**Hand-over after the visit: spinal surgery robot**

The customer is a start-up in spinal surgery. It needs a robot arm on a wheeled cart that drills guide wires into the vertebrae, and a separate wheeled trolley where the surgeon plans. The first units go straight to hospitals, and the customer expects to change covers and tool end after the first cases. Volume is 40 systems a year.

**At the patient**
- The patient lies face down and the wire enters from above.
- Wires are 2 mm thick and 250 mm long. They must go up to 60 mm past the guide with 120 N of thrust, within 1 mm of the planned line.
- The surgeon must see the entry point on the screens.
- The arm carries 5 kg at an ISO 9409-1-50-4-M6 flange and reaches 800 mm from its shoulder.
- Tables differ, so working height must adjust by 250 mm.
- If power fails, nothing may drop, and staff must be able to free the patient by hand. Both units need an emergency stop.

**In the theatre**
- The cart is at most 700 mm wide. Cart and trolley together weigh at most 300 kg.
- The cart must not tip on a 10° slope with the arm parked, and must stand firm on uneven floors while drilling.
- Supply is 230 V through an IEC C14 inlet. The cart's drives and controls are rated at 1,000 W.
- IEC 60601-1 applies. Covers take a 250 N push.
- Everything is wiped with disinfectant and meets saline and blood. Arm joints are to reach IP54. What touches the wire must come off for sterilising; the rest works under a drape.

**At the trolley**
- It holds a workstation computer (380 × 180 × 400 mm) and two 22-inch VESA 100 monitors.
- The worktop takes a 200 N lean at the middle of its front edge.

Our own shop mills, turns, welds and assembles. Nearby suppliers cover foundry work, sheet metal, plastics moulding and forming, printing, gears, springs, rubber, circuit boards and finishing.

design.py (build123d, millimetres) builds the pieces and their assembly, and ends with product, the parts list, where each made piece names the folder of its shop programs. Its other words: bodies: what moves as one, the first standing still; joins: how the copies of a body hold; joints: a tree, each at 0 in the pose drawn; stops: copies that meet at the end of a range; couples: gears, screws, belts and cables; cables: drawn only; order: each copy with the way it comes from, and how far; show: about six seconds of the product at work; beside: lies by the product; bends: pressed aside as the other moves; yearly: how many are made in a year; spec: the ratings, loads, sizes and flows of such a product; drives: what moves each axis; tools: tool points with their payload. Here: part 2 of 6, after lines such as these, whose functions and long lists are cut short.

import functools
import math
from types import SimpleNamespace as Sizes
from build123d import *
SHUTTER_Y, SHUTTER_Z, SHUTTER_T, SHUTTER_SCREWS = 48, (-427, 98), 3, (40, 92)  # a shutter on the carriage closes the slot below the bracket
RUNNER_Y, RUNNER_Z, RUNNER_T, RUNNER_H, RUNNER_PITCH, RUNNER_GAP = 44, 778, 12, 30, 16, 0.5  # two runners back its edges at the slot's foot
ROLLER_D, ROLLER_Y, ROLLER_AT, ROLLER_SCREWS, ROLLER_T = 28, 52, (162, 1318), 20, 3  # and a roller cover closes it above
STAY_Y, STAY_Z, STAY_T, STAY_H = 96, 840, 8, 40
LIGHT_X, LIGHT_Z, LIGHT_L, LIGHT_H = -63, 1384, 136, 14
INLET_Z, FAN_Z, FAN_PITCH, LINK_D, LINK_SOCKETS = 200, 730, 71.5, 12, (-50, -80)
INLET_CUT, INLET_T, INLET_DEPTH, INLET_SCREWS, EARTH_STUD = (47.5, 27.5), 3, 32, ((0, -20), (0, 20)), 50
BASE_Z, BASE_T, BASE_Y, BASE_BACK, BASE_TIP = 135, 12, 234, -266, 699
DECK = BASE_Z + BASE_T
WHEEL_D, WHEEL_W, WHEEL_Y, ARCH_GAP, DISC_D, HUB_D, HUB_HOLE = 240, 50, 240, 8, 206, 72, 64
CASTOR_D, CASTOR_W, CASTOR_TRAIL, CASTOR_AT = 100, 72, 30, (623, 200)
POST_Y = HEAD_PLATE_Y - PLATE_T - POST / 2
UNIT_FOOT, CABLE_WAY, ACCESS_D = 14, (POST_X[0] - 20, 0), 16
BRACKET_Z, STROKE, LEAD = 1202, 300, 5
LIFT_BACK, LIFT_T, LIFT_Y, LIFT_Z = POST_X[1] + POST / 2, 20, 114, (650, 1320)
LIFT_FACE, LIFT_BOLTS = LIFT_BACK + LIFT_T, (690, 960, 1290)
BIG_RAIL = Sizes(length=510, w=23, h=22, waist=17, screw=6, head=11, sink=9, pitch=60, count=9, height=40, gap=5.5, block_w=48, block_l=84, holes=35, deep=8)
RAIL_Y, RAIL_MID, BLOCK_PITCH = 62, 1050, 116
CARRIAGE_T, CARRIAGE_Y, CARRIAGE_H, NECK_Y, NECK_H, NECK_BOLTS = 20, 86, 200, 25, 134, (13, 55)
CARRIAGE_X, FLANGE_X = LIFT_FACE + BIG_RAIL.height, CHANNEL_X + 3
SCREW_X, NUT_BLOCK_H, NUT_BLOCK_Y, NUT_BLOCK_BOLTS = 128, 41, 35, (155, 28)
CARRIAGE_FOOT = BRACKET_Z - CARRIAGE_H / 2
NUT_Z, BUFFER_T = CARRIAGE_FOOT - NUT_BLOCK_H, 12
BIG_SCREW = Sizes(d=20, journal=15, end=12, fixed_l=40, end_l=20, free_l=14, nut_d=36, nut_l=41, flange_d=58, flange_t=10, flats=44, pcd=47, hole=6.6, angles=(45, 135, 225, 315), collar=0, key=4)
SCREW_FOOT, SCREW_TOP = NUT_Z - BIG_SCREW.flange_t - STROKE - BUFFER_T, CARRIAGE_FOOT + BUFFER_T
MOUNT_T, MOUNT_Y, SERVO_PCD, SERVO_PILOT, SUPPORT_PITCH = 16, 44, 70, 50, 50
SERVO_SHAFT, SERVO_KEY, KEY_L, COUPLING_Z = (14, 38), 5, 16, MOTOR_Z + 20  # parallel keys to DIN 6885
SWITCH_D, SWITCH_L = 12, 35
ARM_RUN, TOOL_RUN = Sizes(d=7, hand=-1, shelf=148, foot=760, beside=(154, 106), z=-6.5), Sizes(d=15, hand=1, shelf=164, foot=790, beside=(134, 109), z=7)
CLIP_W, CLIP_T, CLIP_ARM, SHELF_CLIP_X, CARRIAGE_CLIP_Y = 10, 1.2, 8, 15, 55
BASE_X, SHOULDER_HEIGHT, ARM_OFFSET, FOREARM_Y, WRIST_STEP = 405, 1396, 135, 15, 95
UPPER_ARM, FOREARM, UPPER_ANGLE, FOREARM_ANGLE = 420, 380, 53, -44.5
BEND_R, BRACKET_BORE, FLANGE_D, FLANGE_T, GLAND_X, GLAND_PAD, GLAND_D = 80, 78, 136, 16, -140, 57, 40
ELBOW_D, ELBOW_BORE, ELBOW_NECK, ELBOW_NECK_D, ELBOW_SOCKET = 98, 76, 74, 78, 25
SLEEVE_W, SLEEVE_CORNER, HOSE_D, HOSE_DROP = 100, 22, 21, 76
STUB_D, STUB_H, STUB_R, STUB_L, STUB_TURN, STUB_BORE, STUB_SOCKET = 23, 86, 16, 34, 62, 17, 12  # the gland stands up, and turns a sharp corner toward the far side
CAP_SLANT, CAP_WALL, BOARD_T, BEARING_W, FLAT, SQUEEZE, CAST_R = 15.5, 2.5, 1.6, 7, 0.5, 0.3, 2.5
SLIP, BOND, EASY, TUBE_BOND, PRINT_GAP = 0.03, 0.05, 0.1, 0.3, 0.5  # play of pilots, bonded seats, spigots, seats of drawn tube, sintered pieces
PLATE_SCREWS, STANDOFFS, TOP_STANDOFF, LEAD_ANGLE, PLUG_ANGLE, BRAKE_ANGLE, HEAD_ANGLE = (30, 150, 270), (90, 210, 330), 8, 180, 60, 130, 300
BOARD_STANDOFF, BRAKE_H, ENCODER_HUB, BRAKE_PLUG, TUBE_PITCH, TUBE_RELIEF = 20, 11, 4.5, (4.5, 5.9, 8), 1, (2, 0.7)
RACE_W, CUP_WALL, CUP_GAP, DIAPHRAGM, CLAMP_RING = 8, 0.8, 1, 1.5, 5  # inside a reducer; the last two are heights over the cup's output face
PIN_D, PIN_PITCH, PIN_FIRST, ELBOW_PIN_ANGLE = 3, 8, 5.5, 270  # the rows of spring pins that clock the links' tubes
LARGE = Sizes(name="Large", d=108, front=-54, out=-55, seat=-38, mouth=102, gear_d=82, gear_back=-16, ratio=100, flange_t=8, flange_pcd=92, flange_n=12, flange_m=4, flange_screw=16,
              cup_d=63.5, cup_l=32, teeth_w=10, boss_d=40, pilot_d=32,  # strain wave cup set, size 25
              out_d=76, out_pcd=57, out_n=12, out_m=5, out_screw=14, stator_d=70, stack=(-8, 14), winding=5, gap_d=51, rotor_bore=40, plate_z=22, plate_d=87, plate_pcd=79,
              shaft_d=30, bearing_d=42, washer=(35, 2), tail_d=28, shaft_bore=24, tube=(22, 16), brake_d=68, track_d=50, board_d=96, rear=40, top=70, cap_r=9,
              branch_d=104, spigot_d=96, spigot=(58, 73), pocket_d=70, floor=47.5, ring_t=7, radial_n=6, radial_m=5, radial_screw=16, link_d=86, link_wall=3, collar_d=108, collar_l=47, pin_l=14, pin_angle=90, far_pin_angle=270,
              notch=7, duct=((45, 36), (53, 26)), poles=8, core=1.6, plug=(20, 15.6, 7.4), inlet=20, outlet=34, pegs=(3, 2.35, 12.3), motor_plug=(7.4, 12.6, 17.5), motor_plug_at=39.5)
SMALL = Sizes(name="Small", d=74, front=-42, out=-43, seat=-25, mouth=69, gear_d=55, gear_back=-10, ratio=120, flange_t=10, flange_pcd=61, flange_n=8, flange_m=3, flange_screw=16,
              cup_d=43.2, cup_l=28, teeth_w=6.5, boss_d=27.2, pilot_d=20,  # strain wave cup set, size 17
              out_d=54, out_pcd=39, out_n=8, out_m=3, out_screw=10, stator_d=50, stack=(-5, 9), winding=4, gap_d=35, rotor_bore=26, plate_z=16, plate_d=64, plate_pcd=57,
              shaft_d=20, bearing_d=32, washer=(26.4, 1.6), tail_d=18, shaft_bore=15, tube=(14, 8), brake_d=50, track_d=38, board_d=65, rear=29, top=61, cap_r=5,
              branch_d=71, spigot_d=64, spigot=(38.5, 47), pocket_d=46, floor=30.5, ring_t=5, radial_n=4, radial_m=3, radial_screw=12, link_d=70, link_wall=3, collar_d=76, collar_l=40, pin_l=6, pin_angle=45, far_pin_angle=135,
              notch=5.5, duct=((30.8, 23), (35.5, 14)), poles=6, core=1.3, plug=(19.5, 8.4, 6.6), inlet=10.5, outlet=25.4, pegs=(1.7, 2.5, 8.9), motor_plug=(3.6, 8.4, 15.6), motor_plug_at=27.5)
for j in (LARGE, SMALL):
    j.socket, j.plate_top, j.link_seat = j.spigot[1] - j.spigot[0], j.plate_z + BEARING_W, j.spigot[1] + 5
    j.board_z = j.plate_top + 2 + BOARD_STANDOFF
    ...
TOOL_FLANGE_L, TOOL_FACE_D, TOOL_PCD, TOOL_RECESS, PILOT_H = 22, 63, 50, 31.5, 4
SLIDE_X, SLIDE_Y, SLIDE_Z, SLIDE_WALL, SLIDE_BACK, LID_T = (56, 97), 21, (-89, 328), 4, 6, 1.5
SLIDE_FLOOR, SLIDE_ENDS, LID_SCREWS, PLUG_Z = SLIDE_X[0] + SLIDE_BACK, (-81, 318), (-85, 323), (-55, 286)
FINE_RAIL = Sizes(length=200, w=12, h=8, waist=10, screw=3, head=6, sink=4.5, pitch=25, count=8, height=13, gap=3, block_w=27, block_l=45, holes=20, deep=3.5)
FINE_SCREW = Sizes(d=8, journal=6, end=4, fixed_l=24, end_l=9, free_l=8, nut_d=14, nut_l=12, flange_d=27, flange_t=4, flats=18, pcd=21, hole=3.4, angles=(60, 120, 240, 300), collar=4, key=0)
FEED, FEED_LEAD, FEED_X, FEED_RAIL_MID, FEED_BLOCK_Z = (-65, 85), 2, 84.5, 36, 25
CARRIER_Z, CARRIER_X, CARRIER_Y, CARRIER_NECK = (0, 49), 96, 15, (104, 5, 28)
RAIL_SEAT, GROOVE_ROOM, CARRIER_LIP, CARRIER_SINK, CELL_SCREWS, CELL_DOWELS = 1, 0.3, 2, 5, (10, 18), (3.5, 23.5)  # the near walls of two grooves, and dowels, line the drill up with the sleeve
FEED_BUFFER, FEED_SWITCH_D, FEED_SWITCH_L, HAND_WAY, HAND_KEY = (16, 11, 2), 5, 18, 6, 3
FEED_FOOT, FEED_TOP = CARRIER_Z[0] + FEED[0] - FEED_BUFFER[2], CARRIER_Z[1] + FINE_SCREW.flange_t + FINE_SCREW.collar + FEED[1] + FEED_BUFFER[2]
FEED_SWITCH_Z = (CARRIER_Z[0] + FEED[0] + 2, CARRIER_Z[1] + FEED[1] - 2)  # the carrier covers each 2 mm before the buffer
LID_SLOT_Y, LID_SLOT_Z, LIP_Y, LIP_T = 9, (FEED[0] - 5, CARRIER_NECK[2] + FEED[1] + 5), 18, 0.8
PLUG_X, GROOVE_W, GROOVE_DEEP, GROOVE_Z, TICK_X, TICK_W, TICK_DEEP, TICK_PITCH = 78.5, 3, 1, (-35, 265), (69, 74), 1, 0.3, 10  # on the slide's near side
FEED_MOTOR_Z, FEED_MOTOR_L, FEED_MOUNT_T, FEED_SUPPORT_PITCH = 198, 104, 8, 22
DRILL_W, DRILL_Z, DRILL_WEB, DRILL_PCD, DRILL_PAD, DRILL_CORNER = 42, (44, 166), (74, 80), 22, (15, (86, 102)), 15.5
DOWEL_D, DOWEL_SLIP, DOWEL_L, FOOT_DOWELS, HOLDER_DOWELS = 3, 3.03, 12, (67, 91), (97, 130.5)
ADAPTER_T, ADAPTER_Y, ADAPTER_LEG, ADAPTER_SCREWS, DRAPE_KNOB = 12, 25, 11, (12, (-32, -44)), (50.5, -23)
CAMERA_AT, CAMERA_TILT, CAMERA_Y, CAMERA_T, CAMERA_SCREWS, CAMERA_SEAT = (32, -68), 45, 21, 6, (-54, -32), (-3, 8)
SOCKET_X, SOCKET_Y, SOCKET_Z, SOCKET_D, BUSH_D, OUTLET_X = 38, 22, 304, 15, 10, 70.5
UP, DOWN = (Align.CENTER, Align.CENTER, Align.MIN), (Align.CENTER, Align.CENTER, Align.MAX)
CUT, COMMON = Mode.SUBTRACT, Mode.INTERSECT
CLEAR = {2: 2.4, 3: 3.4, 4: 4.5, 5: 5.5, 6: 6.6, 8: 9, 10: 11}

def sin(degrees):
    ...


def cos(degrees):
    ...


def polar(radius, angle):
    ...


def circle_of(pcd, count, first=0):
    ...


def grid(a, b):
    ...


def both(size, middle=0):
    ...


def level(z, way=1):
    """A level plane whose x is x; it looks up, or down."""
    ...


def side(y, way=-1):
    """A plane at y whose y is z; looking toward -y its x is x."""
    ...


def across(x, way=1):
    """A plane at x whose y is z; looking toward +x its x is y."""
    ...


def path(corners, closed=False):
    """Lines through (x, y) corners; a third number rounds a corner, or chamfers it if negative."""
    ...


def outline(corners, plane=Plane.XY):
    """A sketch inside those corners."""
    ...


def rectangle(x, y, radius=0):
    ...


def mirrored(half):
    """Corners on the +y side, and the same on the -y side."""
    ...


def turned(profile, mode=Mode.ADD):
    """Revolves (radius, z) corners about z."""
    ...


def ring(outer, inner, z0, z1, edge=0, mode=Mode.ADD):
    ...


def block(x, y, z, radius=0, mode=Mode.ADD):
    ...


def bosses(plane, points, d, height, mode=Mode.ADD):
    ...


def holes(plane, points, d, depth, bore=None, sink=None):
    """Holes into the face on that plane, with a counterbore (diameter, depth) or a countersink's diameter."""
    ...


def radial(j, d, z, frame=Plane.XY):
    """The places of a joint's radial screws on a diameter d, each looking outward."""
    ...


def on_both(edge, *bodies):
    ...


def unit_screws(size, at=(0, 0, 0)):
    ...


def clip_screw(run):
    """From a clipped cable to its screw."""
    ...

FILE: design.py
def make_wheel_disc():
    half, rim, seat, hole = WHEEL_W / 2, DISC_D / 2, HUB_D / 2 + 1, HUB_HOLE / 2
    with BuildPart() as part:
        turned([(hole, half + 5.5), (seat, half + 5.5), (seat, half + 7), (rim, half + 4, 2), (rim, half), (rim - 6.2, half), (rim - 6.2, half - 8), (rim - 9, half - 8), (rim - 9, half + 1.5), (seat + 4, half + 4), (seat, half + 2.5), (hole, half + 2.5)])
    return part.part


def make_hub_plug():
    """Prised out to reach the axle screw."""
    half, hole = WHEEL_W / 2, HUB_HOLE / 2
    with BuildPart() as part:
        turned([(0, half + 7), (HUB_D / 2, half + 7), (HUB_D / 2, half + 5.5), (hole, half + 5.5), (hole, half + 2.5), (hole + 0.8, half + 2.5), (hole - 0.5, half), (hole - 2, half), (hole - 2, half + 5), (0, half + 5)])
    return part.part


# A castor: z is the swivel axis, the floor is z = 0, the wheels trail toward +x.
def make_castor_stem():
    with BuildPart() as part:
        turned([(0, 90), (7, 90), (7, 117), (15, 117), (15, BASE_Z - 7), (6, BASE_Z - 7), (6, DECK, -1), (0, DECK)])
        extrude(level(BASE_Z - 7) * Face(Wire.make_polygon(circle_of(28, 6))), 7)
    return part.part


def make_castor_hood():
    r = CASTOR_D / 2
    with BuildPart() as part:
        bosses(side(11), [(CASTOR_TRAIL, r)], CASTOR_D - 8, 22)
        extrude(outline([(-14, 60), (CASTOR_TRAIL + 40, 60), (CASTOR_TRAIL + 30, 108, 10), (-14, 116)], side(0)), 11, both=True)
        ring(36, 0, 100, 116.5, 2)
        extrude(outline([(CASTOR_TRAIL, 104), (CASTOR_TRAIL + 52, 103, 2), (CASTOR_TRAIL + 52, 109, 2), (CASTOR_TRAIL, 112)], side(0)), 22, both=True)  # brake pedal
        holes(level(117), [(0, 0)], 14.2, 27.5)
        holes(side(-12), [(CASTOR_TRAIL, r)], 10.2, 24)
    return part.part


def make_castor_wheels():
    half, r = CASTOR_W / 2, CASTOR_D / 2
    profile = [(0, half - 2), (r - 12, half - 2), (r - 12, half), (r, half, 6), (r, 12, 4), (5, 12)]
    with BuildPart() as part:
        turned(mirrored(profile))
    return part.part


def make_castor_cap():
    half = CASTOR_W / 2
    with BuildPart() as part:
        turned([(0, half - 2), (CASTOR_D / 2 - 12, half - 2), (CASTOR_D / 2 - 12, half + 1.5, 2), (0, half + 2.5)])
    return part.part


# ---- Electric units
def unit(size, round_body=False):
    """A case on a foot plate, with its terminals at the back."""
    length, width, height = size
    with BuildPart() as part:
        block(both(length / 2 + UNIT_FOOT), both(width / 2), (0, 3), 3)
        if round_body:
            turned([(22, 3), (width / 2, 3, 18), (width / 2, height - 10, 18), (22, height - 10)])
        else:
            block(both(length / 2), both(width / 2), (3, height - 10), 3)
        block((-length / 2 + 6, -length / 2 + 26), both(min(width / 2 - 4, 30 if round_body else 60)), (height - 14, height))
        holes(level(3), unit_screws(size), CLEAR[6], 3)
    return part.part


def make_light_strip():
    with BuildPart() as part:
        block(both(LIGHT_L / 2), both(LIGHT_H / 2), (0, 3), 5)
    return part.part


def make_stop_button():
    with BuildPart() as part:
        turned([(0, -42), (10, -42), (10, -12), (11, -12), (11, 0), (15, 0), (15, 10), (9, 10), (9, 17), (20, 17), (20, 28, 6), (0, 30)])
    return part.part


def make_key_switch():
    """Drawn with its key in."""
    with BuildPart() as part:
        turned([(0, -42), (10, -42), (10, -12), (11, -12), (11, 0), (15, 0), (15, 9, -1), (9.5, 9), (9.5, 10), (0, 10)])
        extrude(outline(mirrored([(10, 4), (14, 4), (16, 11, 3), (30, 11, 5)]), Plane((0, 0, 0), x_dir=(0, 0, 1), z_dir=(-1, 0, 0))), 1.2, both=True)
    return part.part


def make_jack_release():
    """A knob in a guard collar; it is turned to unlock it, and pulled."""
    with BuildPart() as part:
        turned([(0, -42), (10, -42), (10, -12), (11, -12), (11, 0), (22, 0), (22, 10), (20, 10), (20, 3), (6, 3), (6, 18), (15, 20), (15, 28, 3), (0, 28)])
    return part.part


def make_link_socket():
    with BuildPart() as part:
        turned([(0, -14), (LINK_D / 2, -14), (LINK_D / 2, 0), (8.5, 0), (8.5, 3), (7, 3), (7, 12), (5, 12), (5, 3), (0, 3)])  # IEC 61076-2-101
    return part.part


def make_mains_inlet():
    w, h = (size / 2 for size in INLET_CUT)
    with BuildPart() as part:
        block(both(w - 0.2), both(h - 0.2), (-INLET_DEPTH, 0), 2.3)
        extrude(outline(mirrored([(-w - 2, h + 2, 2), (0, 25.5, 5), (w + 2, h + 2, 2)])), INLET_T)
        block(both(8.3, -13.5), both(12.3), (INLET_T - 16.5, INLET_T), 2, CUT)  # IEC 60320 C14
        block(both(6.3, 14), both(8.8), (INLET_T, INLET_T + 3), 1)
        holes(level(INLET_T), INLET_SCREWS, CLEAR[3], INLET_T, sink=2.24 * 3)
    return part.part


def make_fan():
    with BuildPart() as part:
        block(both(40), both(40), (0, 25), 4)
        ring(76, 34, 3, 25, mode=CUT)
        for x, y in circle_of(52, 6):
            holes(level(3), [(x, y)], 20, 3)
        holes(level(25), grid(both(FAN_PITCH / 2), both(FAN_PITCH / 2)), 4, 25)
    return part.part


# ---- Guides and screws. A rail runs along y on z = 0; a screw runs along z.
def rail_holes(g):
    return [(0, g.pitch * (k - (g.count - 1) / 2)) for k in range(g.count)]


def rail_section(g, play=0):
    w, waist = g.w / 2 + play, g.waist / 2 + play
    half = [(w, 0), (w, 0.3 * g.h), (waist, 0.45 * g.h), (waist, 0.6 * g.h), (w, 0.75 * g.h), (w, g.h + play)]
    return outline(half + [(-x, z) for x, z in half[::-1]], side(0))


def rail(g):
    with BuildPart() as part:
        extrude(rail_section(g), g.length / 2, both=True)
        holes(level(g.h), rail_holes(g), g.screw + 0.5, g.h, bore=(g.head, g.sink))
    return part.part


def block_holes(g):
    return grid(both(g.holes / 2), both(g.holes / 2))


def rail_block(g):
    with BuildPart() as part:
        block(both(g.block_w / 2), both(g.block_l / 2), (g.gap, g.height))
        extrude(rail_section(g, 0.05), g.block_l, both=True, mode=CUT)
        holes(level(g.height), block_holes(g), g.screw, g.deep + 0.5)
    return part.part


def key_outline(width, plane):
    return plane * Face(path(rectangle(both(width / 2), both(KEY_L / 2), width / 2), True))


def key_seat(d, width, z):
    """The floor of a keyway on a shaft's -x side, at the key's middle."""
    return Plane((0.6 * width - d / 2, 0, z), x_dir=(0, -1, 0), z_dir=(-1, 0, 0))


def parallel_key(width):
    with BuildPart() as part:
        extrude(key_outline(width, Plane.XY), width)
    return part.part


def screw_key(s):
    return key_seat(s.end, s.key, -s.fixed_l - s.end_l + KEY_L / 2 + 1)


SERVO_KEY_SEAT = key_seat(SERVO_SHAFT[0], SERVO_KEY, SERVO_SHAFT[1] - KEY_L / 2 - 1)


def ball_screw(s, length):
    """Its thread runs up from the fixed bearing's shoulder. The lift's has a keyway."""
    d, journal, end = s.d / 2, s.journal / 2 + 0.005, s.end / 2
    with BuildPart() as part:
        turned([(0, -s.fixed_l - s.end_l), (end, -s.fixed_l - s.end_l, -0.4), (end, -s.fixed_l), (journal, -s.fixed_l, -0.4), (journal, 0), (d, 0), (d, length), (journal, length), (journal, length + s.free_l, -0.4), (0, length + s.free_l)])
        if s.key:
            extrude(key_outline(s.key, screw_key(s)), s.key, mode=CUT)
    return part.part


def make_lift_motor_shaft():
    with BuildPart() as part:
        ring(SERVO_SHAFT[0], 0, -19.9, SERVO_SHAFT[1], 0.4)
        extrude(key_outline(SERVO_KEY, SERVO_KEY_SEAT), SERVO_KEY, mode=CUT)
    return part.part


def nut_holes(s):
    return [polar(s.pcd / 2, a) for a in s.angles]


def ball_nut(s):
    """Its flange seats on z = 0 and lies above it."""
    with BuildPart() as part:
        ring(s.flange_d, s.d, 0, s.flange_t)
        block(both(s.flats / 2), both(s.flange_d), (0, s.flange_t), mode=COMMON)
        ring(s.nut_d - SLIP, s.d, -s.nut_l, 0)
        if s.collar:
            ring(s.nut_d, s.d, s.flange_t, s.flange_t + s.collar)
        holes(level(s.flange_t), nut_holes(s), s.hole, s.flange_t)
    return part.part


def support(s, back, front, half, height, pitch, hole, depth):
    """A screw's bearing block; its foot is the face x = -back."""
    with BuildPart() as part:
        block((-back, front), both(half), (0, height))
        holes(level(height), [(0, 0)], s.d + 2.1, height)
        holes(across(-back, -1), grid(both(pitch / 2), [height / 2]), hole, depth)
    return part.part


def support_ring(s, height):
    with BuildPart() as part:
        ring(s.d + 2, s.journal, 0, height)
    return part.part


def coupling_screws(length):
    return grid([0], both(0.3 * length, length / 2))


def coupling(d, length, low, high, m, keys=()):
    with BuildPart() as part:
        turned([(low / 2, 0), (d / 2, 0, -0.5), (d / 2, length, -0.5), (high / 2, length), (high / 2, length / 2), (low / 2, length / 2)])
        ring(d + 2, d - 4, length / 2 - 2, length / 2 + 2, mode=CUT)
        holes(across(d / 2), coupling_screws(length), m, d / 2)
        for width, bore, z in zip(keys, (low, high), ((0, length / 2), (length / 2, length))):
            block((-bore / 2 - 0.4 * width - 0.3, 0), both(width / 2), z, mode=CUT)
    return part.part


def shaft(d, z0, z1):
    with BuildPart() as part:
        ring(d, 0, z0, z1, 0.4)
    return part.part


# ---- Lift
FIXED_H, FREE_H = 27, 18
SUPPORT_HOLES = grid(both(SUPPORT_PITCH / 2), (SCREW_FOOT - FIXED_H / 2, SCREW_TOP + FREE_H / 2))
MOUNT_HOLES = grid([LIFT_BACK + LIFT_T / 2], both(MOUNT_Y))
ROLLER_HOLES = grid([LIFT_BACK + LIFT_T / 2], both(ROLLER_SCREWS))
RUNNER_SCREWS = both(RUNNER_PITCH / 2, RUNNER_Z)
SWITCH_AT = [(-22, CARRIAGE_FOOT - 3), (-22, NUT_Z - STROKE + 3)]  # the nut block covers each 3 mm before the buffer


def make_lift_plate():
    face = across(LIFT_FACE)
    with BuildPart() as part:
        extrude(outline(rectangle(both(LIFT_Y), LIFT_Z, 6), face), -LIFT_T)
        extrude(outline(rectangle(both(32), (LIFT_Z[0] - 20, LIFT_Z[0] + 14), 12), face), -LIFT_T, mode=CUT)
        holes(level(LIFT_Z[0], -1), MOUNT_HOLES, 8, 17)
        holes(level(LIFT_Z[1]), ROLLER_HOLES, 4, 11)
        holes(face, [(y, RAIL_MID + v) for y in both(RAIL_Y) for _, v in rail_holes(BIG_RAIL)], BIG_RAIL.screw, LIFT_T)
        holes(face, grid(both(POST_Y), LIFT_BOLTS), 8, LIFT_T)
        holes(face, SUPPORT_HOLES, CLEAR[6], LIFT_T)
        holes(face, grid(both(STAY_Y), [STAY_Z]) + grid(both(RUNNER_Y), RUNNER_SCREWS), CLEAR[4], LIFT_T)
        holes(face, [(y, BRACKET_Z + z) for y, z in NECK_HOLES], ACCESS_D, LIFT_T)  # for the driver
        holes(face, SWITCH_AT, SWITCH_D, LIFT_T)
    return part.part


BLOCK_SCREWS = [(y + u, z + v) for y, z in grid(both(RAIL_Y), both(BLOCK_PITCH / 2)) for u, v in block_holes(BIG_RAIL)]
NECK_HOLES = grid(both(NECK_BOLTS[0]), both(NECK_BOLTS[1]))
CARRIAGE_WAY, WAY_DEPTH, WAY_HOLE = outline(rectangle((-CARRIAGE_Y - 20, 25), both(28), 12), across(CARRIAGE_X, -1)), 14, 40  # for the cables
SHUTTER_X, SHUTTER_HOLES = CARRIAGE_X + CARRIAGE_T + TOP_STANDOFF, grid(*(both(size) for size in SHUTTER_SCREWS))


def make_carriage():
    """Its origin lies on the bracket's axis."""
    back, face = across(CARRIAGE_X, -1), across(CARRIAGE_X + CARRIAGE_T)
    with BuildPart() as part:
        extrude(outline(rectangle(both(CARRIAGE_Y), both(CARRIAGE_H / 2), 5), back), -CARRIAGE_T)
        extrude(outline(rectangle(both(NECK_Y), both(NECK_H / 2), 12), face), FLANGE_X - CARRIAGE_X - CARRIAGE_T)
        extrude(CARRIAGE_WAY, -WAY_DEPTH, mode=CUT)
        holes(back, [(0, 0)], WAY_HOLE, 60)
        holes(face, [(CARRIAGE_CLIP_Y, run.z + clip_screw(run)) for run in (ARM_RUN, TOOL_RUN)], 4, CARRIAGE_T)
        holes(back, NECK_HOLES, CLEAR[8], 60, bore=(14, 17))
        holes(face, BLOCK_SCREWS, CLEAR[6], CARRIAGE_T, bore=(11, 7))
        holes(face, SHUTTER_HOLES, 3, 8)
        holes(level(-CARRIAGE_H / 2, -1), grid([NUT_BLOCK_BOLTS[0]], both(NUT_BLOCK_BOLTS[1])), 8, 22)
    return part.part


def make_shutter():
    face = across(SHUTTER_X + SHUTTER_T)
    with BuildPart() as part:
        extrude(outline(rectangle(both(SHUTTER_Y), SHUTTER_Z, 5), face), -SHUTTER_T)
        extrude(outline(rectangle(both(NECK_Y + 1), both(NECK_H / 2 + 1), 13), face), -SHUTTER_T, mode=CUT)
        holes(face, SHUTTER_HOLES, CLEAR[3], SHUTTER_T)
    return part.part


def make_shutter_runner():
    """It stands on the lift plate beside the nut block's way, and the shutter slides on its end when it is pushed."""
    (low, high), end = both(RUNNER_H / 2, RUNNER_Z), SHUTTER_X - RUNNER_GAP
    with BuildPart() as part:
        extrude(outline([(LIFT_FACE, low), (end, low, 3), (end, high, 3), (LIFT_FACE, high)], side(0)), RUNNER_T / 2, both=True)
        holes(across(LIFT_FACE, -1), grid([0], RUNNER_SCREWS), 4, 19)
    return part.part


def make_roller_case():
    with BuildPart() as part:
        bosses(side(ROLLER_Y), [ROLLER_AT], ROLLER_D, 2 * ROLLER_Y)
        block((LIFT_BACK, ROLLER_AT[0]), both(ROLLER_SCREWS + 10), (LIFT_Z[1], LIFT_Z[1] + ROLLER_T), 3)
        holes(level(LIFT_Z[1] + ROLLER_T), ROLLER_HOLES, CLEAR[4], ROLLER_T)
    return part.part


def make_roller_band():
    """Its end bar rides on the shutter's top. It is drawn wound in, as at the top of the stroke; the length that it pays out is left off"""
    back, bar, leaves = SHUTTER_X + SHUTTER_T, BRACKET_Z + SHUTTER_SCREWS[1], ROLLER_AT[0] + ROLLER_D / 2 + 0.2
    with BuildPart() as part:
        block((back, back + ROLLER_T), both(SHUTTER_Y), both(6, bar))
        block((leaves, leaves + 0.6), both(SHUTTER_Y), (bar, ROLLER_AT[1]))
        holes(across(back + ROLLER_T), grid(both(SHUTTER_SCREWS[0]), [bar]), CLEAR[3], ROLLER_T)
    return part.part


def make_nut_block():
    with BuildPart() as part:
        block((LIFT_FACE + 1.5, CARRIAGE_X + CARRIAGE_T), both(NUT_BLOCK_Y + 1), (0, NUT_BLOCK_H), 3)
        holes(level(0, -1), [(SCREW_X, 0)], BIG_SCREW.nut_d, NUT_BLOCK_H, sink=BIG_SCREW.nut_d + 1)
        holes(level(0, -1), [(SCREW_X + x, y) for x, y in nut_holes(BIG_SCREW)], 6, 15)
        holes(level(0, -1), grid([NUT_BLOCK_BOLTS[0]], both(NUT_BLOCK_BOLTS[1])), CLEAR[8], NUT_BLOCK_H)
    return part.part


def make_lift_motor_mount():
    with BuildPart() as part:
        block((LIFT_BACK, SCREW_X + 34), both(MOUNT_Y + 10), (0, MOUNT_T), 5)
        holes(level(0, -1), [(SCREW_X, 0)], SERVO_PILOT, MOUNT_T, sink=SERVO_PILOT + 1)
        holes(level(0, -1), [(SCREW_X + x, y) for x, y in SERVO_HOLES], 5, MOUNT_T)
        holes(level(0, -1), MOUNT_HOLES, CLEAR[8], MOUNT_T)
    return part.part


SERVO_HOLES = circle_of(SERVO_PCD, 4, 45)


def make_lift_motor():
    """The flange's face is z = 0; the shaft looks up."""
    with BuildPart() as part:
        block(both(30), both(30), (-8, 0), 4)
        ring(SERVO_PILOT - SLIP, 0, 0, 3)
        extrude(outline(rectangle(both(30), both(30), -18), level(-8)), -144)
        block((-40, -30), both(11), (-110, -82), 2)
        holes(level(0), SERVO_HOLES, CLEAR[5], 8)
        holes(level(3), [(0, 0)], 14.1, 23)
    return part.part


def make_buffer():
    with BuildPart() as part:
        ring(32, 21, 0, BUFFER_T)
    return part.part


def make_limit_switch():
    with BuildPart() as part:
        ring(SWITCH_D, 0, -SWITCH_L, 0)
    return part.part


# ---- A joint's pieces, in two sizes
BRANCH = Plane((0, 0, 0), x_dir=(0, 0, 1), z_dir=(1, 0, 0))


def rear_face(j):
    """The slanted seam between a housing and its cap."""
    return Plane((0, 0, j.rear), z_dir=(-sin(CAP_SLANT), 0, cos(CAP_SLANT)))


def flange_holes(j):
    return circle_of(j.flange_pcd, j.flange_n, 180 / j.flange_n)


def output_holes(j):
    return circle_of(j.out_pcd, j.out_n, 180 / j.out_n)


def plate_holes(j, angles):
    return [polar(j.plate_pcd / 2, a) for a in angles]


def spigot(j, frame, end, bore):
    """The turned end that an output ring or a collar slips over, with its tapped holes."""
    bosses(frame.offset(end - j.socket - 0.3), [(0, 0)], j.spigot_d - EASY, j.socket - 0.2)
    with Locations(frame.offset(end - 0.5)):
        Cone((j.spigot_d - EASY) / 2, (j.spigot_d - EASY) / 2 - 0.5, 0.5, align=UP)
    for place in radial(j, j.spigot_d, end - j.socket / 2, frame):
        holes(place, [(0, 0)], j.radial_m, (j.spigot_d - bore) / 2 + 1)


def blended(first, *others):
    """One casting of those solids, with a fillet where each meets the first."""
    with BuildPart() as part:
        add([first, *others])
        fillet([e for e in part.edges() if any(on_both(e, first, other) for other in others)], CAST_R)
    return part.part


def housing_body(j):
    """Barrel and branch, before their ends are cut."""
    with BuildPart() as barrel:
        Cylinder(j.d / 2, 3 * j.top, rotation=(0, 0, 180))
    with BuildPart() as branch:
        bosses(BRANCH, [(0, 0)], j.branch_d, 2 * j.spigot[1])
    return blended(barrel.part, branch.part)


def housing(j):
    with BuildPart() as part:
        add(housing_body(j))
        for end in (level(j.front, -1), rear_face(j), BRANCH.offset(j.spigot[0] - 0.3)):
            split(bisect_by=end, keep=Keep.BOTTOM)
        spigot(j, BRANCH, j.spigot[1], j.pocket_d)
        mouth, gear, rim, stator = j.mouth / 2, j.gear_d / 2, j.rim_d / 2, (j.stator_d + BOND) / 2
        turned([(0, j.front), (mouth + 0.5, j.front), (mouth, j.front + 0.5), (mouth, j.seat), (gear, j.seat, -0.5), (gear, j.gear_back + 0.5), (stator, j.gear_back + 0.5, -0.5), (stator, j.stack[1]),
                (rim, j.stack[1]), (rim, j.plate_z, -0.5), (mouth, j.plate_z), (mouth, j.top), (0, j.top)], CUT)
        holes(BRANCH.offset(j.spigot[1]), [(0, 0)], j.pocket_d, j.spigot[1] - j.floor)
        holes(level(j.seat, -1), flange_holes(j), j.flange_m, j.flange_screw - j.flange_t + 3)
        holes(level(j.plate_z), plate_holes(j, PLATE_SCREWS), 3, 10)
    return part.part


def socket_holes(j, d, z):
    for place in radial(j, d, z):
        holes(place, [(0, 0)], CLEAR[j.radial_m], (d - j.spigot_d) / 2 + 1, sink=2.24 * j.radial_m + 0.6)


def output_ring(j):
    """Its pilot centres it on the reducer and closes its bore; the cable tube screws into it."""
    floor, rim, pilot, tube = j.out - j.ring_t, j.out - j.ring_t - j.socket, (j.pilot_d - SLIP) / 2, j.neck_d / 2
    with BuildPart() as part:
        turned([(tube, floor), (j.spigot_d / 2, floor), (j.spigot_d / 2, rim, -0.5), (j.d / 2, rim, -0.5), (j.d / 2, j.out, -0.5), (pilot, j.out), (pilot, j.pilot_z, -0.5), (tube, j.pilot_z)])
        holes(level(j.out), output_holes(j), CLEAR[j.out_m], j.ring_t)
        socket_holes(j, j.d, rim + j.socket / 2)
    return part.part


def cable_tube(j):
    """With its encoder ring it unscrews toward the cap, which frees brake, output ring and seal."""
    outer, inner, neck, foot, (wide, deep) = j.tube[0] / 2, j.tube[1] / 2, j.neck_d / 2, j.out - j.ring_t, TUBE_RELIEF
    with BuildPart() as part:
        turned([(inner, foot, -0.3), (neck, foot, -0.6), (neck, j.pilot_z), (outer, j.pilot_z), (outer, j.track_z - 2), (outer - 0.5, j.track_z - 2), (outer - 0.5, j.track_z), (inner, j.track_z, -0.3)])
        ring(j.tube[0], j.neck_d - 2 * deep, j.pilot_z - wide, j.pilot_z, mode=CUT)
    return part.part


def cam_z(j):
    return j.gear_back - j.teeth_w, j.gear_back + 2


def shaft_flats(j):
    """For the wave generator, and for the hubs of brake and encoder: distance from the axis toward -x, shoulder, end."""
    return [((j.cam_d - BOND) / 2 - FLAT, *cam_z(j)[::-1]), ((j.tail_d - BOND) / 2 - FLAT, j.plate_top - 0.2, j.tail_z)]


def rotor_shaft(j):
    """It runs in two bearings: the rear one is clamped, and the front one floats on its wave washer."""
    journal, cam, seat, tail, bore = j.shaft_d / 2 + 0.005, (j.cam_d - BOND) / 2, (j.rotor_bore - BOND) / 2, (j.tail_d - BOND) / 2, j.shaft_bore / 2
    (low, high), shoulder, front = cam_z(j), j.shaft_d / 2 + 1.25, j.nose_z + BEARING_W
    with BuildPart() as part:
        turned([(bore, j.nose_z), (journal, j.nose_z, -0.4), (journal, front), (shoulder, front), (shoulder, low), (cam, low, -0.4), (cam, high), (seat + 1.5, high), (seat + 1.5, j.stack[0]), (seat, j.stack[0]),
                (seat, j.stack[1] + 1, -0.5), (shoulder, j.stack[1] + 1), (shoulder, j.plate_z), (journal, j.plate_z), (journal, j.plate_top - 0.2, -0.4), (tail, j.plate_top - 0.2), (tail, j.tail_z, -0.4), (bore, j.tail_z)])
        for x, *ends in shaft_flats(j):
            block((-x - 1, -x), both(6), sorted(ends), mode=CUT)
    return part.part


def cable_notches(j, inner):
    """Sketches: one for the cable to the next joint, one for the motor's leads."""
    return [outline(rectangle((root, j.plate_d / 2 + 5), both(6), 3.5), level(0).rotated((0, 0, angle))) for angle, root in ((0, j.plate_pcd / 2 - 3), (LEAD_ANGLE, inner))]


def lead_root(j):
    return j.gap_d / 2 + 2


def bearing_plate(j):
    """The brake's flange clamps the bearing against its shoulder."""
    seat, pilot, low = j.bearing_d / 2, (j.rim_d - BOND) / 2, j.plate_z - 2
    with BuildPart() as part:
        turned([(seat - 2, low), (pilot, low, -0.5), (pilot, j.plate_z), (j.plate_d / 2, j.plate_z), (j.plate_d / 2, j.plate_top, -0.3), (seat, j.plate_top, -0.3), (seat, j.plate_z), (seat - 2, j.plate_z)])
        holes(level(j.plate_top), plate_holes(j, PLATE_SCREWS), CLEAR[3], 10)
        holes(level(j.plate_top), plate_holes(j, STANDOFFS), 3, 10)
        extrude(cable_notches(j, lead_root(j)), j.top, mode=CUT)
    return part.part


def cap_seat(j):
    return j.board_z + BOARD_T + TOP_STANDOFF


def cap(j):
    room = j.mouth / 2 - 1.4
    with BuildPart() as lip:
        ring(j.mouth - 0.4, 2 * room, 0, j.top)
        split(bisect_by=rear_face(j).offset(-2.5), keep=Keep.TOP)
        split(bisect_by=rear_face(j).offset(2), keep=Keep.BOTTOM)
    with BuildPart() as part:
        turned([(0, j.top + 1.5), (j.d / 2 - j.cap_r - 4, j.top, 60), (j.d / 2, j.top, j.cap_r / 2), (j.d / 2, 0), (room, 0), (room, j.top - CAP_WALL, j.cap_r / 2), (0, j.top - CAP_WALL)])
        split(bisect_by=rear_face(j).offset(0.2), keep=Keep.TOP)
        add(lip.part)
        bosses(level(cap_seat(j)), plate_holes(j, STANDOFFS), 10, j.top - 1 - cap_seat(j))
        holes(level(j.top + 2), plate_holes(j, STANDOFFS), CLEAR[3], j.top + 2 - cap_seat(j), bore=(6.5, j.top - 1 - cap_seat(j)))
    return part.part


def board(j):
    peg_d, peg_y, peg_back = j.pegs  # the arm cable's two sockets stand on pegs
    with BuildPart() as part:
        ring(j.board_d, j.tube[1] + 2, 0, BOARD_T)
        holes(level(BOARD_T), plate_holes(j, STANDOFFS), 3.2, BOARD_T)
        holes(level(BOARD_T), [(j.board_d / 2 - 1, 0)], 2 * j.notch, BOARD_T)
        for angle, radius in ((0, j.outlet - peg_back), (PLUG_ANGLE, j.inlet + peg_back)):
            holes(level(BOARD_T).rotated((0, 0, angle)), grid([radius], both(peg_y)), peg_d, BOARD_T)
    return part.part


def pin_row(j, seat, angle, frame=Plane.XY, way=1):
    """Three places along a link's tube, from where its end seats; each lies on the tube's bore and looks outward."""
    return [frame * Rot(0, 0, angle) * Pos(j.link_d / 2 - j.link_wall, 0, seat + way * (PIN_FIRST + PIN_PITCH * k)) * Rot(0, 90, 0) for k in range(3)]


def pin_holes(j, row):
    for place in row:
        holes(place * Pos(0, 0, j.pin_l + 6), [(0, 0)], PIN_D, j.pin_l + 7)


def collar(j):
    """Between a housing's branch and a link's tube; z runs from the housing's axis."""
    rim, end, link = j.spigot[0], j.spigot[0] + j.collar_l, (j.link_d + TUBE_BOND) / 2
    bore = min(j.link_d / 2 - j.link_wall, j.spigot_d / 2 - 4)
    with BuildPart() as part:
        turned([(bore, j.spigot[1]), (j.spigot_d / 2, j.spigot[1]), (j.spigot_d / 2, rim, -0.5), (j.collar_d / 2, rim, -0.5), (j.collar_d / 2, end, -1), (link, end, -0.5), (link, j.link_seat), (bore, j.link_seat)])
        socket_holes(j, j.collar_d, rim + j.socket / 2)
        pin_holes(j, pin_row(j, j.link_seat, j.pin_angle))
    return part.part


def link_tube(j, length, first):
    """Its pin holes, drilled in one jig, set the two joints' axes parallel; first is the angle of those at its foot."""
    with BuildPart() as part:
        ring(j.link_d, j.link_d - 2 * j.link_wall, 0, length)
        pin_holes(j, pin_row(j, 0, first) + pin_row(j, length, j.far_pin_angle, way=-1))
    return part.part

def spring_pin(length):
    with BuildPart() as part:
        ring(PIN_D + 0.02, PIN_D - 1.2, 0, length, 0.2)
    return part.part


# The strain wave reducer is a cup set of standard length. Its crossed roller output bearing lies round the cup, so the two are no longer than the set and its hub.
def circular_spline(j):
    """It is one with the output bearing's outer ring, and is held by that ring's screws."""
    teeth, room, race, pilot = j.cup_d / 2 + 0.1, j.cup_d / 2 + CUP_GAP, j.race_r + 0.1, (j.gear_d - SLIP) / 2
    with BuildPart() as part:
        turned([(race, j.race_z), (j.mouth / 2 - 0.5, j.race_z), (j.mouth / 2 - 0.5, j.seat), (pilot, j.seat), (pilot, j.gear_back, -0.5), (teeth, j.gear_back), (teeth, j.gear_back - j.teeth_w),
                (room, j.gear_back - j.teeth_w), (room, j.race_z + RACE_W), (race, j.race_z + RACE_W)])
        holes(level(j.race_z, -1), flange_holes(j), CLEAR[j.flange_m], j.flange_t)
    return part.part


def flexspline(j):
    """The cup, with what comes bolted to its boss: outside, the hub that is the output bearing's inner ring; inside, the clamp ring that seats the rotor's front bearing."""
    cup, boss, seat, bore, floor = j.cup_d / 2, j.boss_d / 2, j.bearing_d / 2, j.tube[0] / 2 + 0.5, j.cup_z + DIAPHRAGM
    race_top, ring_foot, seat_top = j.race_z + RACE_W - 0.2, j.washer_z - 1.5, j.nose_z + BEARING_W + 0.5
    with BuildPart() as part:
        turned([(bore, j.pilot_z + 0.2), (j.pilot_d / 2, j.pilot_z + 0.2), (j.pilot_d / 2, j.out, -0.4), (j.out_d / 2, j.out, -0.5), (j.out_d / 2, j.race_z - 0.5), (j.race_r, j.race_z - 0.5), (j.race_r, race_top),
                (cup + CUP_GAP, race_top), (cup + CUP_GAP, j.cup_z), (bore, j.cup_z)])
        turned([(bore, j.cup_z), (boss, j.cup_z), (boss, floor), (cup, floor), (cup, j.gear_back), (cup - CUP_WALL, j.gear_back), (cup - CUP_WALL, floor + CUP_WALL), (boss, floor + CUP_WALL),
                (boss, ring_foot), (seat + 2, ring_foot), (seat + 2, seat_top), (seat, seat_top, -0.4), (seat, j.washer_z), (bore, j.washer_z)])
        holes(level(j.out, -1), output_holes(j), j.out_m, j.cup_z - j.out)
    return part.part


def wave_generator(j):
    low, high = cam_z(j)
    with BuildPart() as part:
        ring(j.cam_d + 7, j.cam_d, low, high)
        ring(j.cup_d - 2 * CUP_WALL - 0.2, j.cam_d, low, j.gear_back)
        block(both(FLAT, -j.cam_d / 2), both(5), (low, high))
    return part.part


def lip_seal(j):
    lip, rim = j.out_d / 2 - SQUEEZE, j.mouth / 2 + SQUEEZE
    with BuildPart() as part:
        turned([(lip, j.front + 0.6), (rim, j.front + 0.6), (rim, j.front + 3.4), (rim - 3, j.front + 3.4), (rim - 3, j.front + 2), (lip, j.front + 2)])
    return part.part


def stator(j):
    with BuildPart() as part:
        ring(j.stator_d, j.gap_d, *j.stack)
    return part.part


def windings(j):
    with BuildPart() as part:
        ring(j.stator_d - 5, j.gap_d + 2, 0, j.winding, 1)
    return part.part


def rotor(j):
    with BuildPart() as part:
        ring(j.gap_d - 1.2, j.rotor_bore, *j.stack)
    return part.part


def ball_row(bore, d, width, play):
    """The inner ring's rim, with the row of balls as a rib; it runs in the outer ring's groove, and carries thrust both ways."""
    rim, tip = (0.68 * bore + 0.32 * d) / 2 + play, (0.25 * bore + 0.75 * d) / 2 + play
    low, high = both(width / 4 + play / 4, width / 2)
    return [(rim, 0), (rim, low), (tip, low), (tip, high), (rim, high), (rim, width)]


def bearing_outer(bore, d, width):
    with BuildPart() as part:
        turned([(d / 2, width, -0.2), (d / 2, 0, -0.2), *ball_row(bore, d, width, 0.2)])
    return part.part


def bearing_inner(bore, d, width):
    with BuildPart() as part:
        turned([(bore / 2, width, -0.2), (bore / 2, 0, -0.2), *ball_row(bore, d, width, 0)])
    return part.part


def wave_washer(j):
    """Drawn as the ring that its waves fill at their working height."""
    with BuildPart() as part:
        ring(j.bearing_d - 0.4, j.washer[0], 0, j.washer[1])
    return part.part


def brake(j):
    z, hub = j.plate_top, j.tail_d + 7
    with BuildPart() as part:
        ring(j.plate_d, hub, z, z + 2)
        ring(j.brake_d, hub, z + 2, j.brake_top)
        ring(j.brake_d - 5, hub, z + 2, z + 4, mode=CUT)
        holes(level(z + 2), plate_holes(j, PLATE_SCREWS + STANDOFFS), CLEAR[3], 2)
        extrude(cable_notches(j, j.brake_d / 2 + 0.5), j.top, mode=CUT)
    return part.part


def brake_disc(j):
    """The disc floats on the splines of its hub, and finds its own gap; the two are drawn as one"""
    with BuildPart() as part:
        ring(j.tail_d + 5.5, j.tail_d, j.plate_top, j.encoder_z)
        ring(j.brake_d - 6, j.tail_d, j.plate_top + 2.1, j.plate_top + 3.9)
        block(both(FLAT, -j.tail_d / 2), both(5), (j.plate_top, j.encoder_z))
    return part.part


def encoder_screw(j, radius):
    return across(-radius, -1).shift_origin((-radius, 0, j.encoder_z + ENCODER_HUB / 2))


def motor_encoder(j):
    """A set screw holds it on the shaft's flat; it keeps the brake's hub against the bearing."""
    rim, bore = j.track_d / 2, j.tail_d / 2
    with BuildPart() as part:
        turned([(bore, j.encoder_z), (rim, j.encoder_z), (rim, j.track_z), (rim - 4, j.track_z), (rim - 4, j.tail_z), (bore, j.tail_z)])
        holes(encoder_screw(j, rim), [(0, 0)], 3, rim - bore + 1)
    return part.part


def output_encoder(j):
    with BuildPart() as part:
        ring(j.track_d - 10, j.tube[0] - 1 + BOND, j.track_z - 2, j.track_z)
    return part.part


def make_read_head():
    with BuildPart() as part:
        block((-10, 0), both(4), (-2.5, 0))
    return part.part


def arm_plug(j):
    """A right-angle header with its latched plug; the cores leave its face x = 0."""
    length, width, height = j.plug
    with BuildPart() as part:
        block((-length + 3, -6), both(width / 2), (0, height))
        block((-length, 0), both(width / 2 - 1.2), (0.4, height - 0.4))
        block((-10, -1), both(1.7), (height - 0.4, height + 2.4))
    return part.part


def arm_plugs(j):
    """On the board: the plug that faces the cable tube, and the one that faces the branch."""
    top = j.board_z + BOARD_T
    return Rot(0, 0, PLUG_ANGLE) * Pos(j.inlet, 0, top) * Rot(0, 0, 180), Pos(j.outlet, 0, top)


def hanging_plug(size):
    """An upright header with its latched plug, under the board."""
    depth, width, height = size
    with BuildPart() as part:
        block(both(depth / 2), both(width / 2), (-0.6 * height, 0))
        block(both(depth / 2 - 0.3), both(width / 2 - 0.5), (-height, 0))
        block((0, depth / 2 + 1.2), both(1.5), (-0.9 * height, -0.4 * height))
    return part.part


def hanging_plugs(j):
    """The motor's and the brake's, on the side where the housing is low."""
    return Rot(0, 0, LEAD_ANGLE) * Pos(j.motor_plug_at, 0, j.board_z), Rot(0, 0, BRAKE_ANGLE) * Pos(j.track_d / 2 + 4, 0, j.board_z)


def standoff(length):
    with BuildPart() as part:
        extrude(Face(Wire.make_polygon(circle_of(5.5 / cos(30), 6))), length)
        ring(3, 0, -6, 0)
        holes(level(length), [(0, 0)], 3, 6.5)
    return part.part


# ---- Links
BRACKET_BACK = FLANGE_X - BASE_X
BRACKET_TOP = SHOULDER_HEIGHT + LARGE.out - LARGE.ring_t - BRACKET_Z


def bent_bar(d, back, top):
    """A round bar along the bracket's centre line, whose origin is where its two axes meet."""
    with BuildPart() as part:
        sweep(Face(Wire.make_circle(d / 2, across(back))), Plane.XZ * path([(back, 0), (0, 0, BEND_R), (0, top)]))
    return part.part


def bracket_body(top):
    with BuildPart() as flange:
        bosses(across(BRACKET_BACK), [(0, 0)], FLANGE_D, FLANGE_T)
        with Locations(across(BRACKET_BACK + FLANGE_T)):
            Cone(FLANGE_D / 2, LARGE.d / 2 - 1, 4, align=UP)
    with BuildPart() as seat:
        bosses(level(40), [(GLAND_X, 0)], GLAND_D, GLAND_PAD - 40)
    return blended(bent_bar(LARGE.d, BRACKET_BACK, top), flange.part, seat.part)


def make_bracket():
    with BuildPart() as part:
        add(bracket_body(BRACKET_TOP - LARGE.socket - 0.3))
        spigot(LARGE, Plane.XY, BRACKET_TOP, BRACKET_BORE)
        add(bent_bar(BRACKET_BORE, BRACKET_BACK - 1, BRACKET_TOP + 1), mode=CUT)
        holes(across(BRACKET_BACK, -1), NECK_HOLES, 8, FLANGE_T)
        holes(level(GLAND_PAD), [(GLAND_X, 0)], 25, 24)
    return part.part


def make_hose_gland():
    """An elbow gland; it swivels on its nut until that is tightened, and grips the hose in its mouth."""
    with BuildPart() as part:
        extrude(Face(Wire.make_polygon(circle_of(38, 6))), 9)
        turned([(0, -10), (12.5, -10), (12.5, 9), (16, 9), (16, 30, 4), (12, 38), (0, 38)])
        for d, foot, mode in ((STUB_D, 30, Mode.ADD), (STUB_BORE, -10, CUT)):
            sweep(Face(Wire.make_circle(d / 2, level(foot))), Plane.XZ * path([(0, foot), (0, STUB_H, STUB_R), (STUB_L, STUB_H)]), mode=mode)
        holes(across(STUB_L), [(0, STUB_H)], HOSE_D + 0.2, STUB_SOCKET)
    return part.part


GLAND = Pos(BASE_X + GLAND_X, 0, BRACKET_Z + GLAND_PAD) * Rot(0, 0, STUB_TURN)
ELBOW_TOP = ARM_OFFSET + LARGE.out - LARGE.ring_t - FOREARM_Y


def elbow_body(top, neck):
    """z runs along the elbow's axis, x along the forearm."""
    with BuildPart() as dome:
        turned([(0, -ELBOW_D / 2), (ELBOW_D / 2, -ELBOW_D / 2, ELBOW_D / 2 - 2), (LARGE.branch_d / 2, top + 5), (0, top + 5)])
    with BuildPart() as socket:
        with Locations(BRANCH):
            Cone(ELBOW_NECK_D / 2 + 6, ELBOW_NECK_D / 2, neck, align=UP)
    with BuildPart() as part:
        add(blended(Rot(0, 0, 180) * dome.part, socket.part))
        split(bisect_by=level(top), keep=Keep.BOTTOM)
    return part.part


def elbow_room(top, neck):
    with BuildPart() as part:
        turned([(0, -ELBOW_BORE / 2), (ELBOW_BORE / 2, -ELBOW_BORE / 2, ELBOW_BORE / 2 - 2), (ELBOW_BORE / 2, top), (0, top)])
        bosses(BRANCH, [(0, 0)], SMALL.link_d - 8, neck)
    return part.part


def make_elbow():
    with BuildPart() as part:
        add(elbow_body(ELBOW_TOP - LARGE.socket - 0.3, ELBOW_NECK))
        spigot(LARGE, Plane.XY, ELBOW_TOP, ELBOW_BORE)
        add(elbow_room(ELBOW_TOP + 1, ELBOW_NECK + 1), mode=CUT)
        holes(BRANCH.offset(ELBOW_NECK), [(0, 0)], SMALL.link_d + TUBE_BOND, ELBOW_SOCKET, sink=SMALL.link_d + TUBE_BOND + 1)
        pin_holes(SMALL, pin_row(SMALL, ELBOW_NECK - ELBOW_SOCKET, ELBOW_PIN_ANGLE, BRANCH))
    return part.part


def make_upper_tube():
    return link_tube(LARGE, UPPER_ARM - 2 * LARGE.link_seat, LARGE.pin_angle)


def make_forearm_tube():
    return link_tube(SMALL, FOREARM - SMALL.link_seat - ELBOW_NECK + ELBOW_SOCKET, ELBOW_PIN_ANGLE)


def make_arm_sleeve():
    """One half of the faceted cover on the upper arm; z runs along the tube from its middle."""
    half, w, c = UPPER_ARM / 2 - LARGE.spigot[0] - LARGE.collar_l - 0.3, SLEEVE_W / 2, SLEEVE_W / 2 - SLEEVE_CORNER
    with BuildPart() as part:
        extrude(outline([(w, 0.2), (w, c, 16), (c, w, 16), (-c, w, 16), (-w, c, 16), (-w, 0.2)]), half, both=True)
        ring(LARGE.link_d + TUBE_BOND, 0, -half, half, mode=CUT)
        ring(SLEEVE_W - 6, 0, -half + 15, half - 15, mode=CUT)
    return part.part


def make_hose_clamp():
    with BuildPart() as part:
        ring(SMALL.link_d + 8, 0, 0, 18, 1)
        block((0, HOSE_DROP), both(9), (0, 18))
        bosses(level(0), [(HOSE_DROP, 0)], HOSE_D + 12, 42)
        ring(SMALL.link_d + TUBE_BOND, 0, 0, 18, mode=CUT)
        holes(level(42), [(HOSE_DROP, 0)], HOSE_D + PRINT_GAP, 42)
    return part.part


def make_tool_flange():
    j, face = SMALL, SMALL.out - TOOL_FLANGE_L
    pilot, tube, recess = (j.pilot_d - SLIP) / 2, j.neck_d / 2, TOOL_RECESS / 2
    with BuildPart() as part:
        turned([(tube, face + 6), (recess, face + 6), (recess, face, -0.5), (TOOL_FACE_D / 2, face, -0.5), (TOOL_FACE_D / 2, face + 7), (j.d / 2, face + 13), (j.d / 2, j.out, -0.5), (pilot, j.out), (pilot, j.pilot_z, -0.5), (tube, j.pilot_z)])
        holes(level(face, -1), output_holes(j), CLEAR[3], TOOL_FLANGE_L, bore=(6.2, TOOL_FLANGE_L - 15))
        holes(level(face, -1), circle_of(TOOL_PCD, 4, 45), 6, 17)
        holes(level(face, -1), [(0, TOOL_PCD / 2)], 6, 7)
    return part.part


# ---- Drill and cameras
CAMERA = Plane((CAMERA_AT[0], 0, CAMERA_AT[1]), x_dir=(cos(CAMERA_TILT), 0, -sin(CAMERA_TILT)), z_dir=(sin(CAMERA_TILT), 0, cos(CAMERA_TILT)))
ADAPTER_HOLES = grid(both(ADAPTER_SCREWS[0]), ADAPTER_SCREWS[1])
FEED_FIXED_H, FEED_FREE_H = 20, 10
FEED_SUPPORT_HOLES = grid(both(FEED_SUPPORT_PITCH / 2), (FEED_FOOT - FEED_FREE_H / 2, FEED_TOP + FEED_FIXED_H / 2, FEED_MOTOR_Z - FEED_MOUNT_T / 2))
FOOT_HOLES = grid([SLIDE_X[0] + 20], both(11))
SOCKET_SCREWS = grid(both(10), [SOCKET_Z - 18])
RAIL_FOOT = SLIDE_FLOOR - RAIL_SEAT
RAIL_GROOVE = outline(rectangle((-FINE_RAIL.w / 2, FINE_RAIL.w / 2 + GROOVE_ROOM), both(FINE_RAIL.length / 2 + 5, FEED_RAIL_MID), 4.5), across(SLIDE_FLOOR))
TICKS = range(DRILL_Z[0] + FEED[0], DRILL_Z[0] + FEED[1] + 1, TICK_PITCH)  # the feed is read at the drill body's lower edge


def adapter_profile(top, inside=6.5):
    leg, (x, z) = SLIDE_X[0] - ADAPTER_LEG, CAMERA_AT
    return outline([(-30, top), (SLIDE_X[0], top), (SLIDE_X[0], z - 12), (x + 12, z - 12), (x - 12, z + 12, 1), (leg, z + 12, inside), (leg, -ADAPTER_T, inside), (-30, -ADAPTER_T, 2)], side(0))


def make_tool_adapter():
    with BuildPart() as part:
        extrude(adapter_profile(0), ADAPTER_Y, both=True)
        turned([(0, 0), ((TOOL_RECESS - SLIP) / 2, 0), ((TOOL_RECESS - SLIP) / 2, PILOT_H, -0.5), (0, PILOT_H)])
        holes(level(0), circle_of(TOOL_PCD, 4, 45), CLEAR[6], ADAPTER_T)
        holes(level(0), [(TOOL_PCD / 2, 0)], 6, ADAPTER_T)
        holes(across(SLIDE_X[0]), ADAPTER_HOLES, CLEAR[4], ADAPTER_LEG)
        holes(CAMERA * Rot(180, 0, 0), grid(CAMERA_SEAT, [0]), 4, 9)
        holes(side(-ADAPTER_Y), [DRAPE_KNOB], 6, 14)
    return part.part


def make_camera_plate():
    with BuildPart() as part:
        block((-62, 14), both(CAMERA_Y + 15), (-CAMERA_T, 0), 5)
        holes(level(0), grid(CAMERA_SEAT, [0]), CLEAR[4], CAMERA_T)
        holes(level(0), grid(CAMERA_SCREWS, both(CAMERA_Y)), CLEAR[3], CAMERA_T)
        holes(level(0), grid((-52, -38, -24), [0]) + grid((-12, 3), both(CAMERA_Y + 6)), 7, CAMERA_T)
    return part.part


def make_camera():
    axis = [(0, -CAMERA_T - 14.5)]
    with BuildPart() as part:
        extrude(outline(rectangle(both(14.5), both(14.5, axis[0][1]), 3), across(-62)), 40)
        for x, d, length in ((-22, 24, 8), (-14, 28, 18), (4, 26, 8), (12, 28, 24)):
            bosses(across(x), axis, d, length)
        holes(across(36), axis, 22, 3)
        bosses(level(axis[0][1] - 12, -1), grid((-5, 8), [0]), 4, 6)  # lock screws of focus and iris
        bosses(across(-62, -1), axis, 12, 12)
        holes(level(-CAMERA_T), grid(CAMERA_SCREWS, [0]), 3, 5)
    return part.part


def make_slide_body():
    front, back = across(SLIDE_X[1]), across(SLIDE_X[0], -1)
    with BuildPart() as part:
        extrude(outline(rectangle(both(SLIDE_Y), SLIDE_Z, 2), front), SLIDE_X[0] - SLIDE_X[1])
        extrude(outline(rectangle(both(SLIDE_Y - SLIDE_WALL), SLIDE_ENDS, 5.5), front), SLIDE_FLOOR - SLIDE_X[1], mode=CUT)
        extrude(RAIL_GROOVE, -RAIL_SEAT, mode=CUT)
        holes(back, [(0, FEED_RAIL_MID + v) for _, v in rail_holes(FINE_RAIL)] + SOCKET_SCREWS, 3, SLIDE_BACK)
        holes(back, ADAPTER_HOLES, 4, SLIDE_BACK)
        holes(back, FEED_SUPPORT_HOLES, CLEAR[3], SLIDE_BACK, sink=7)
        holes(back, [(0, SOCKET_Z + 6)], BUSH_D, SLIDE_BACK)
        holes(front, grid(both(13), LID_SCREWS), 3, 9)
        for points, d in ((FOOT_HOLES, 4), (grid(FOOT_DOWELS, [0]), DOWEL_D)):
            holes(level(SLIDE_Z[0], -1), points, d, SLIDE_ENDS[0] - SLIDE_Z[0])
        holes(side(SLIDE_Y, 1), grid([-FEED_X], FEED_SWITCH_Z), FEED_SWITCH_D, SLIDE_WALL)
        holes(side(-SLIDE_Y), grid([PLUG_X], PLUG_Z), 14, SLIDE_WALL)  # for grease and for the motor's plug
        for x, d in ((OUTLET_X, 12), (FEED_X, HAND_WAY)):
            holes(level(SLIDE_Z[1]), [(x, 0)], d, SLIDE_Z[1] - SLIDE_ENDS[1])
        with BuildSketch(side(-SLIDE_Y)):
            with Locations((PLUG_X, sum(GROOVE_Z) / 2)):
                SlotCenterToCenter(GROOVE_Z[1] - GROOVE_Z[0], GROOVE_W, 90)
        extrude(amount=-GROOVE_DEEP, mode=CUT)
        with BuildSketch(side(-SLIDE_Y)):
            with Locations(*grid([sum(TICK_X) / 2], TICKS)):
                SlotCenterToCenter(TICK_X[1] - TICK_X[0], TICK_W)
        extrude(amount=-TICK_DEEP, mode=CUT)
    return part.part


def make_slide_lid():
    face = across(SLIDE_X[1] + LID_T)
    with BuildPart() as part:
        extrude(outline(rectangle(both(SLIDE_Y), SLIDE_Z, 2), face), -LID_T)
        extrude(outline(rectangle(both(LID_SLOT_Y), LID_SLOT_Z, 2), face), -LID_T, mode=CUT)
        holes(face, grid(both(13), LID_SCREWS), CLEAR[3], LID_T)
    return part.part


def make_slot_seal():
    """Two lips that close the lid's slot; drawn as the carrier's neck parts them."""
    neck, face = CARRIER_NECK[1] + 0.2, across(SLIDE_X[1] + LID_T)
    with BuildPart() as part:
        extrude(outline(rectangle(both(LIP_Y), (LID_SLOT_Z[0] - 8, LID_SLOT_Z[1] + 8), 3), face), LIP_T)
        extrude(outline(rectangle(both(0.1), LID_SLOT_Z), face), LIP_T, mode=CUT)
        extrude(outline([(0, CARRIER_Z[0] - 10), (neck, CARRIER_Z[0]), (neck, CARRIER_NECK[2]), (0, CARRIER_NECK[2] + 10), (-neck, CARRIER_NECK[2]), (-neck, CARRIER_Z[0])], face), LIP_T, mode=CUT)
    return part.part


def make_feed_switch():
    with BuildPart() as part:
        ring(FEED_SWITCH_D, 0, 0, FEED_SWITCH_L)
    return part.part


CARRIER_BACK = RAIL_FOOT + FINE_RAIL.height
BLOCK_GROOVE = outline(rectangle((-FINE_RAIL.block_w / 2, FINE_RAIL.block_w / 2 + GROOVE_ROOM), (CARRIER_Z[0] - 8, CARRIER_Z[1] + 8), 7), across(CARRIER_BACK))


def make_carrier():
    face = across(CARRIER_X)
    with BuildPart() as part:
        block((CARRIER_BACK - CARRIER_LIP, CARRIER_X), both(CARRIER_Y), CARRIER_Z)
        extrude(BLOCK_GROOVE, -CARRIER_LIP, mode=CUT)
        block((CARRIER_X, CARRIER_NECK[0]), both(CARRIER_NECK[1]), (CARRIER_Z[0], CARRIER_NECK[2]))
        holes(level(CARRIER_Z[1]), [(FEED_X, 0)], 9, CARRIER_Z[1] - CARRIER_Z[0], bore=(FINE_SCREW.nut_d, FINE_SCREW.nut_l + 1))
        holes(level(CARRIER_Z[1]), [(FEED_X + x, y) for x, y in nut_holes(FINE_SCREW)], 3, 8.5)
        holes(face, [(u, FEED_BLOCK_Z + v) for u, v in block_holes(FINE_RAIL)], CLEAR[3], CARRIER_X - CARRIER_BACK, bore=(6, CARRIER_SINK))
        holes(across(CARRIER_NECK[0]), grid([0], CELL_SCREWS), 4, 12)
        holes(across(CARRIER_NECK[0]), grid([0], CELL_DOWELS), DOWEL_D, DOWEL_L / 2)
    return part.part


def make_feed_motor_mount():
    with BuildPart() as part:
        block((SLIDE_FLOOR, SLIDE_X[1] - 0.5), both(16), (-FEED_MOUNT_T, 0), 1)
        holes(level(0), [(FEED_X, 0)], 10, FEED_MOUNT_T)
        holes(level(0), grid([FEED_X], both(9)), CLEAR[3], FEED_MOUNT_T)
        holes(across(SLIDE_FLOOR, -1), grid(both(FEED_SUPPORT_PITCH / 2), [-FEED_MOUNT_T / 2]), 3, 9)
    return part.part


def round_motor(d, length, pilot, screws, bore, deep):
    """Its face is z = 0; the shaft looks down."""
    with BuildPart() as part:
        turned([(0, -2), ((pilot - SLIP) / 2, -2), ((pilot - SLIP) / 2, 0), (d / 2, 0, -0.5), (d / 2, length - 22), (d / 2 - 1, length - 22), (d / 2 - 1, length, -1), (0, length)])
        holes(level(-2, -1), [(0, 0)], bore, deep + 2)
        holes(level(0, -1), screws, 3, 5)
    return part.part
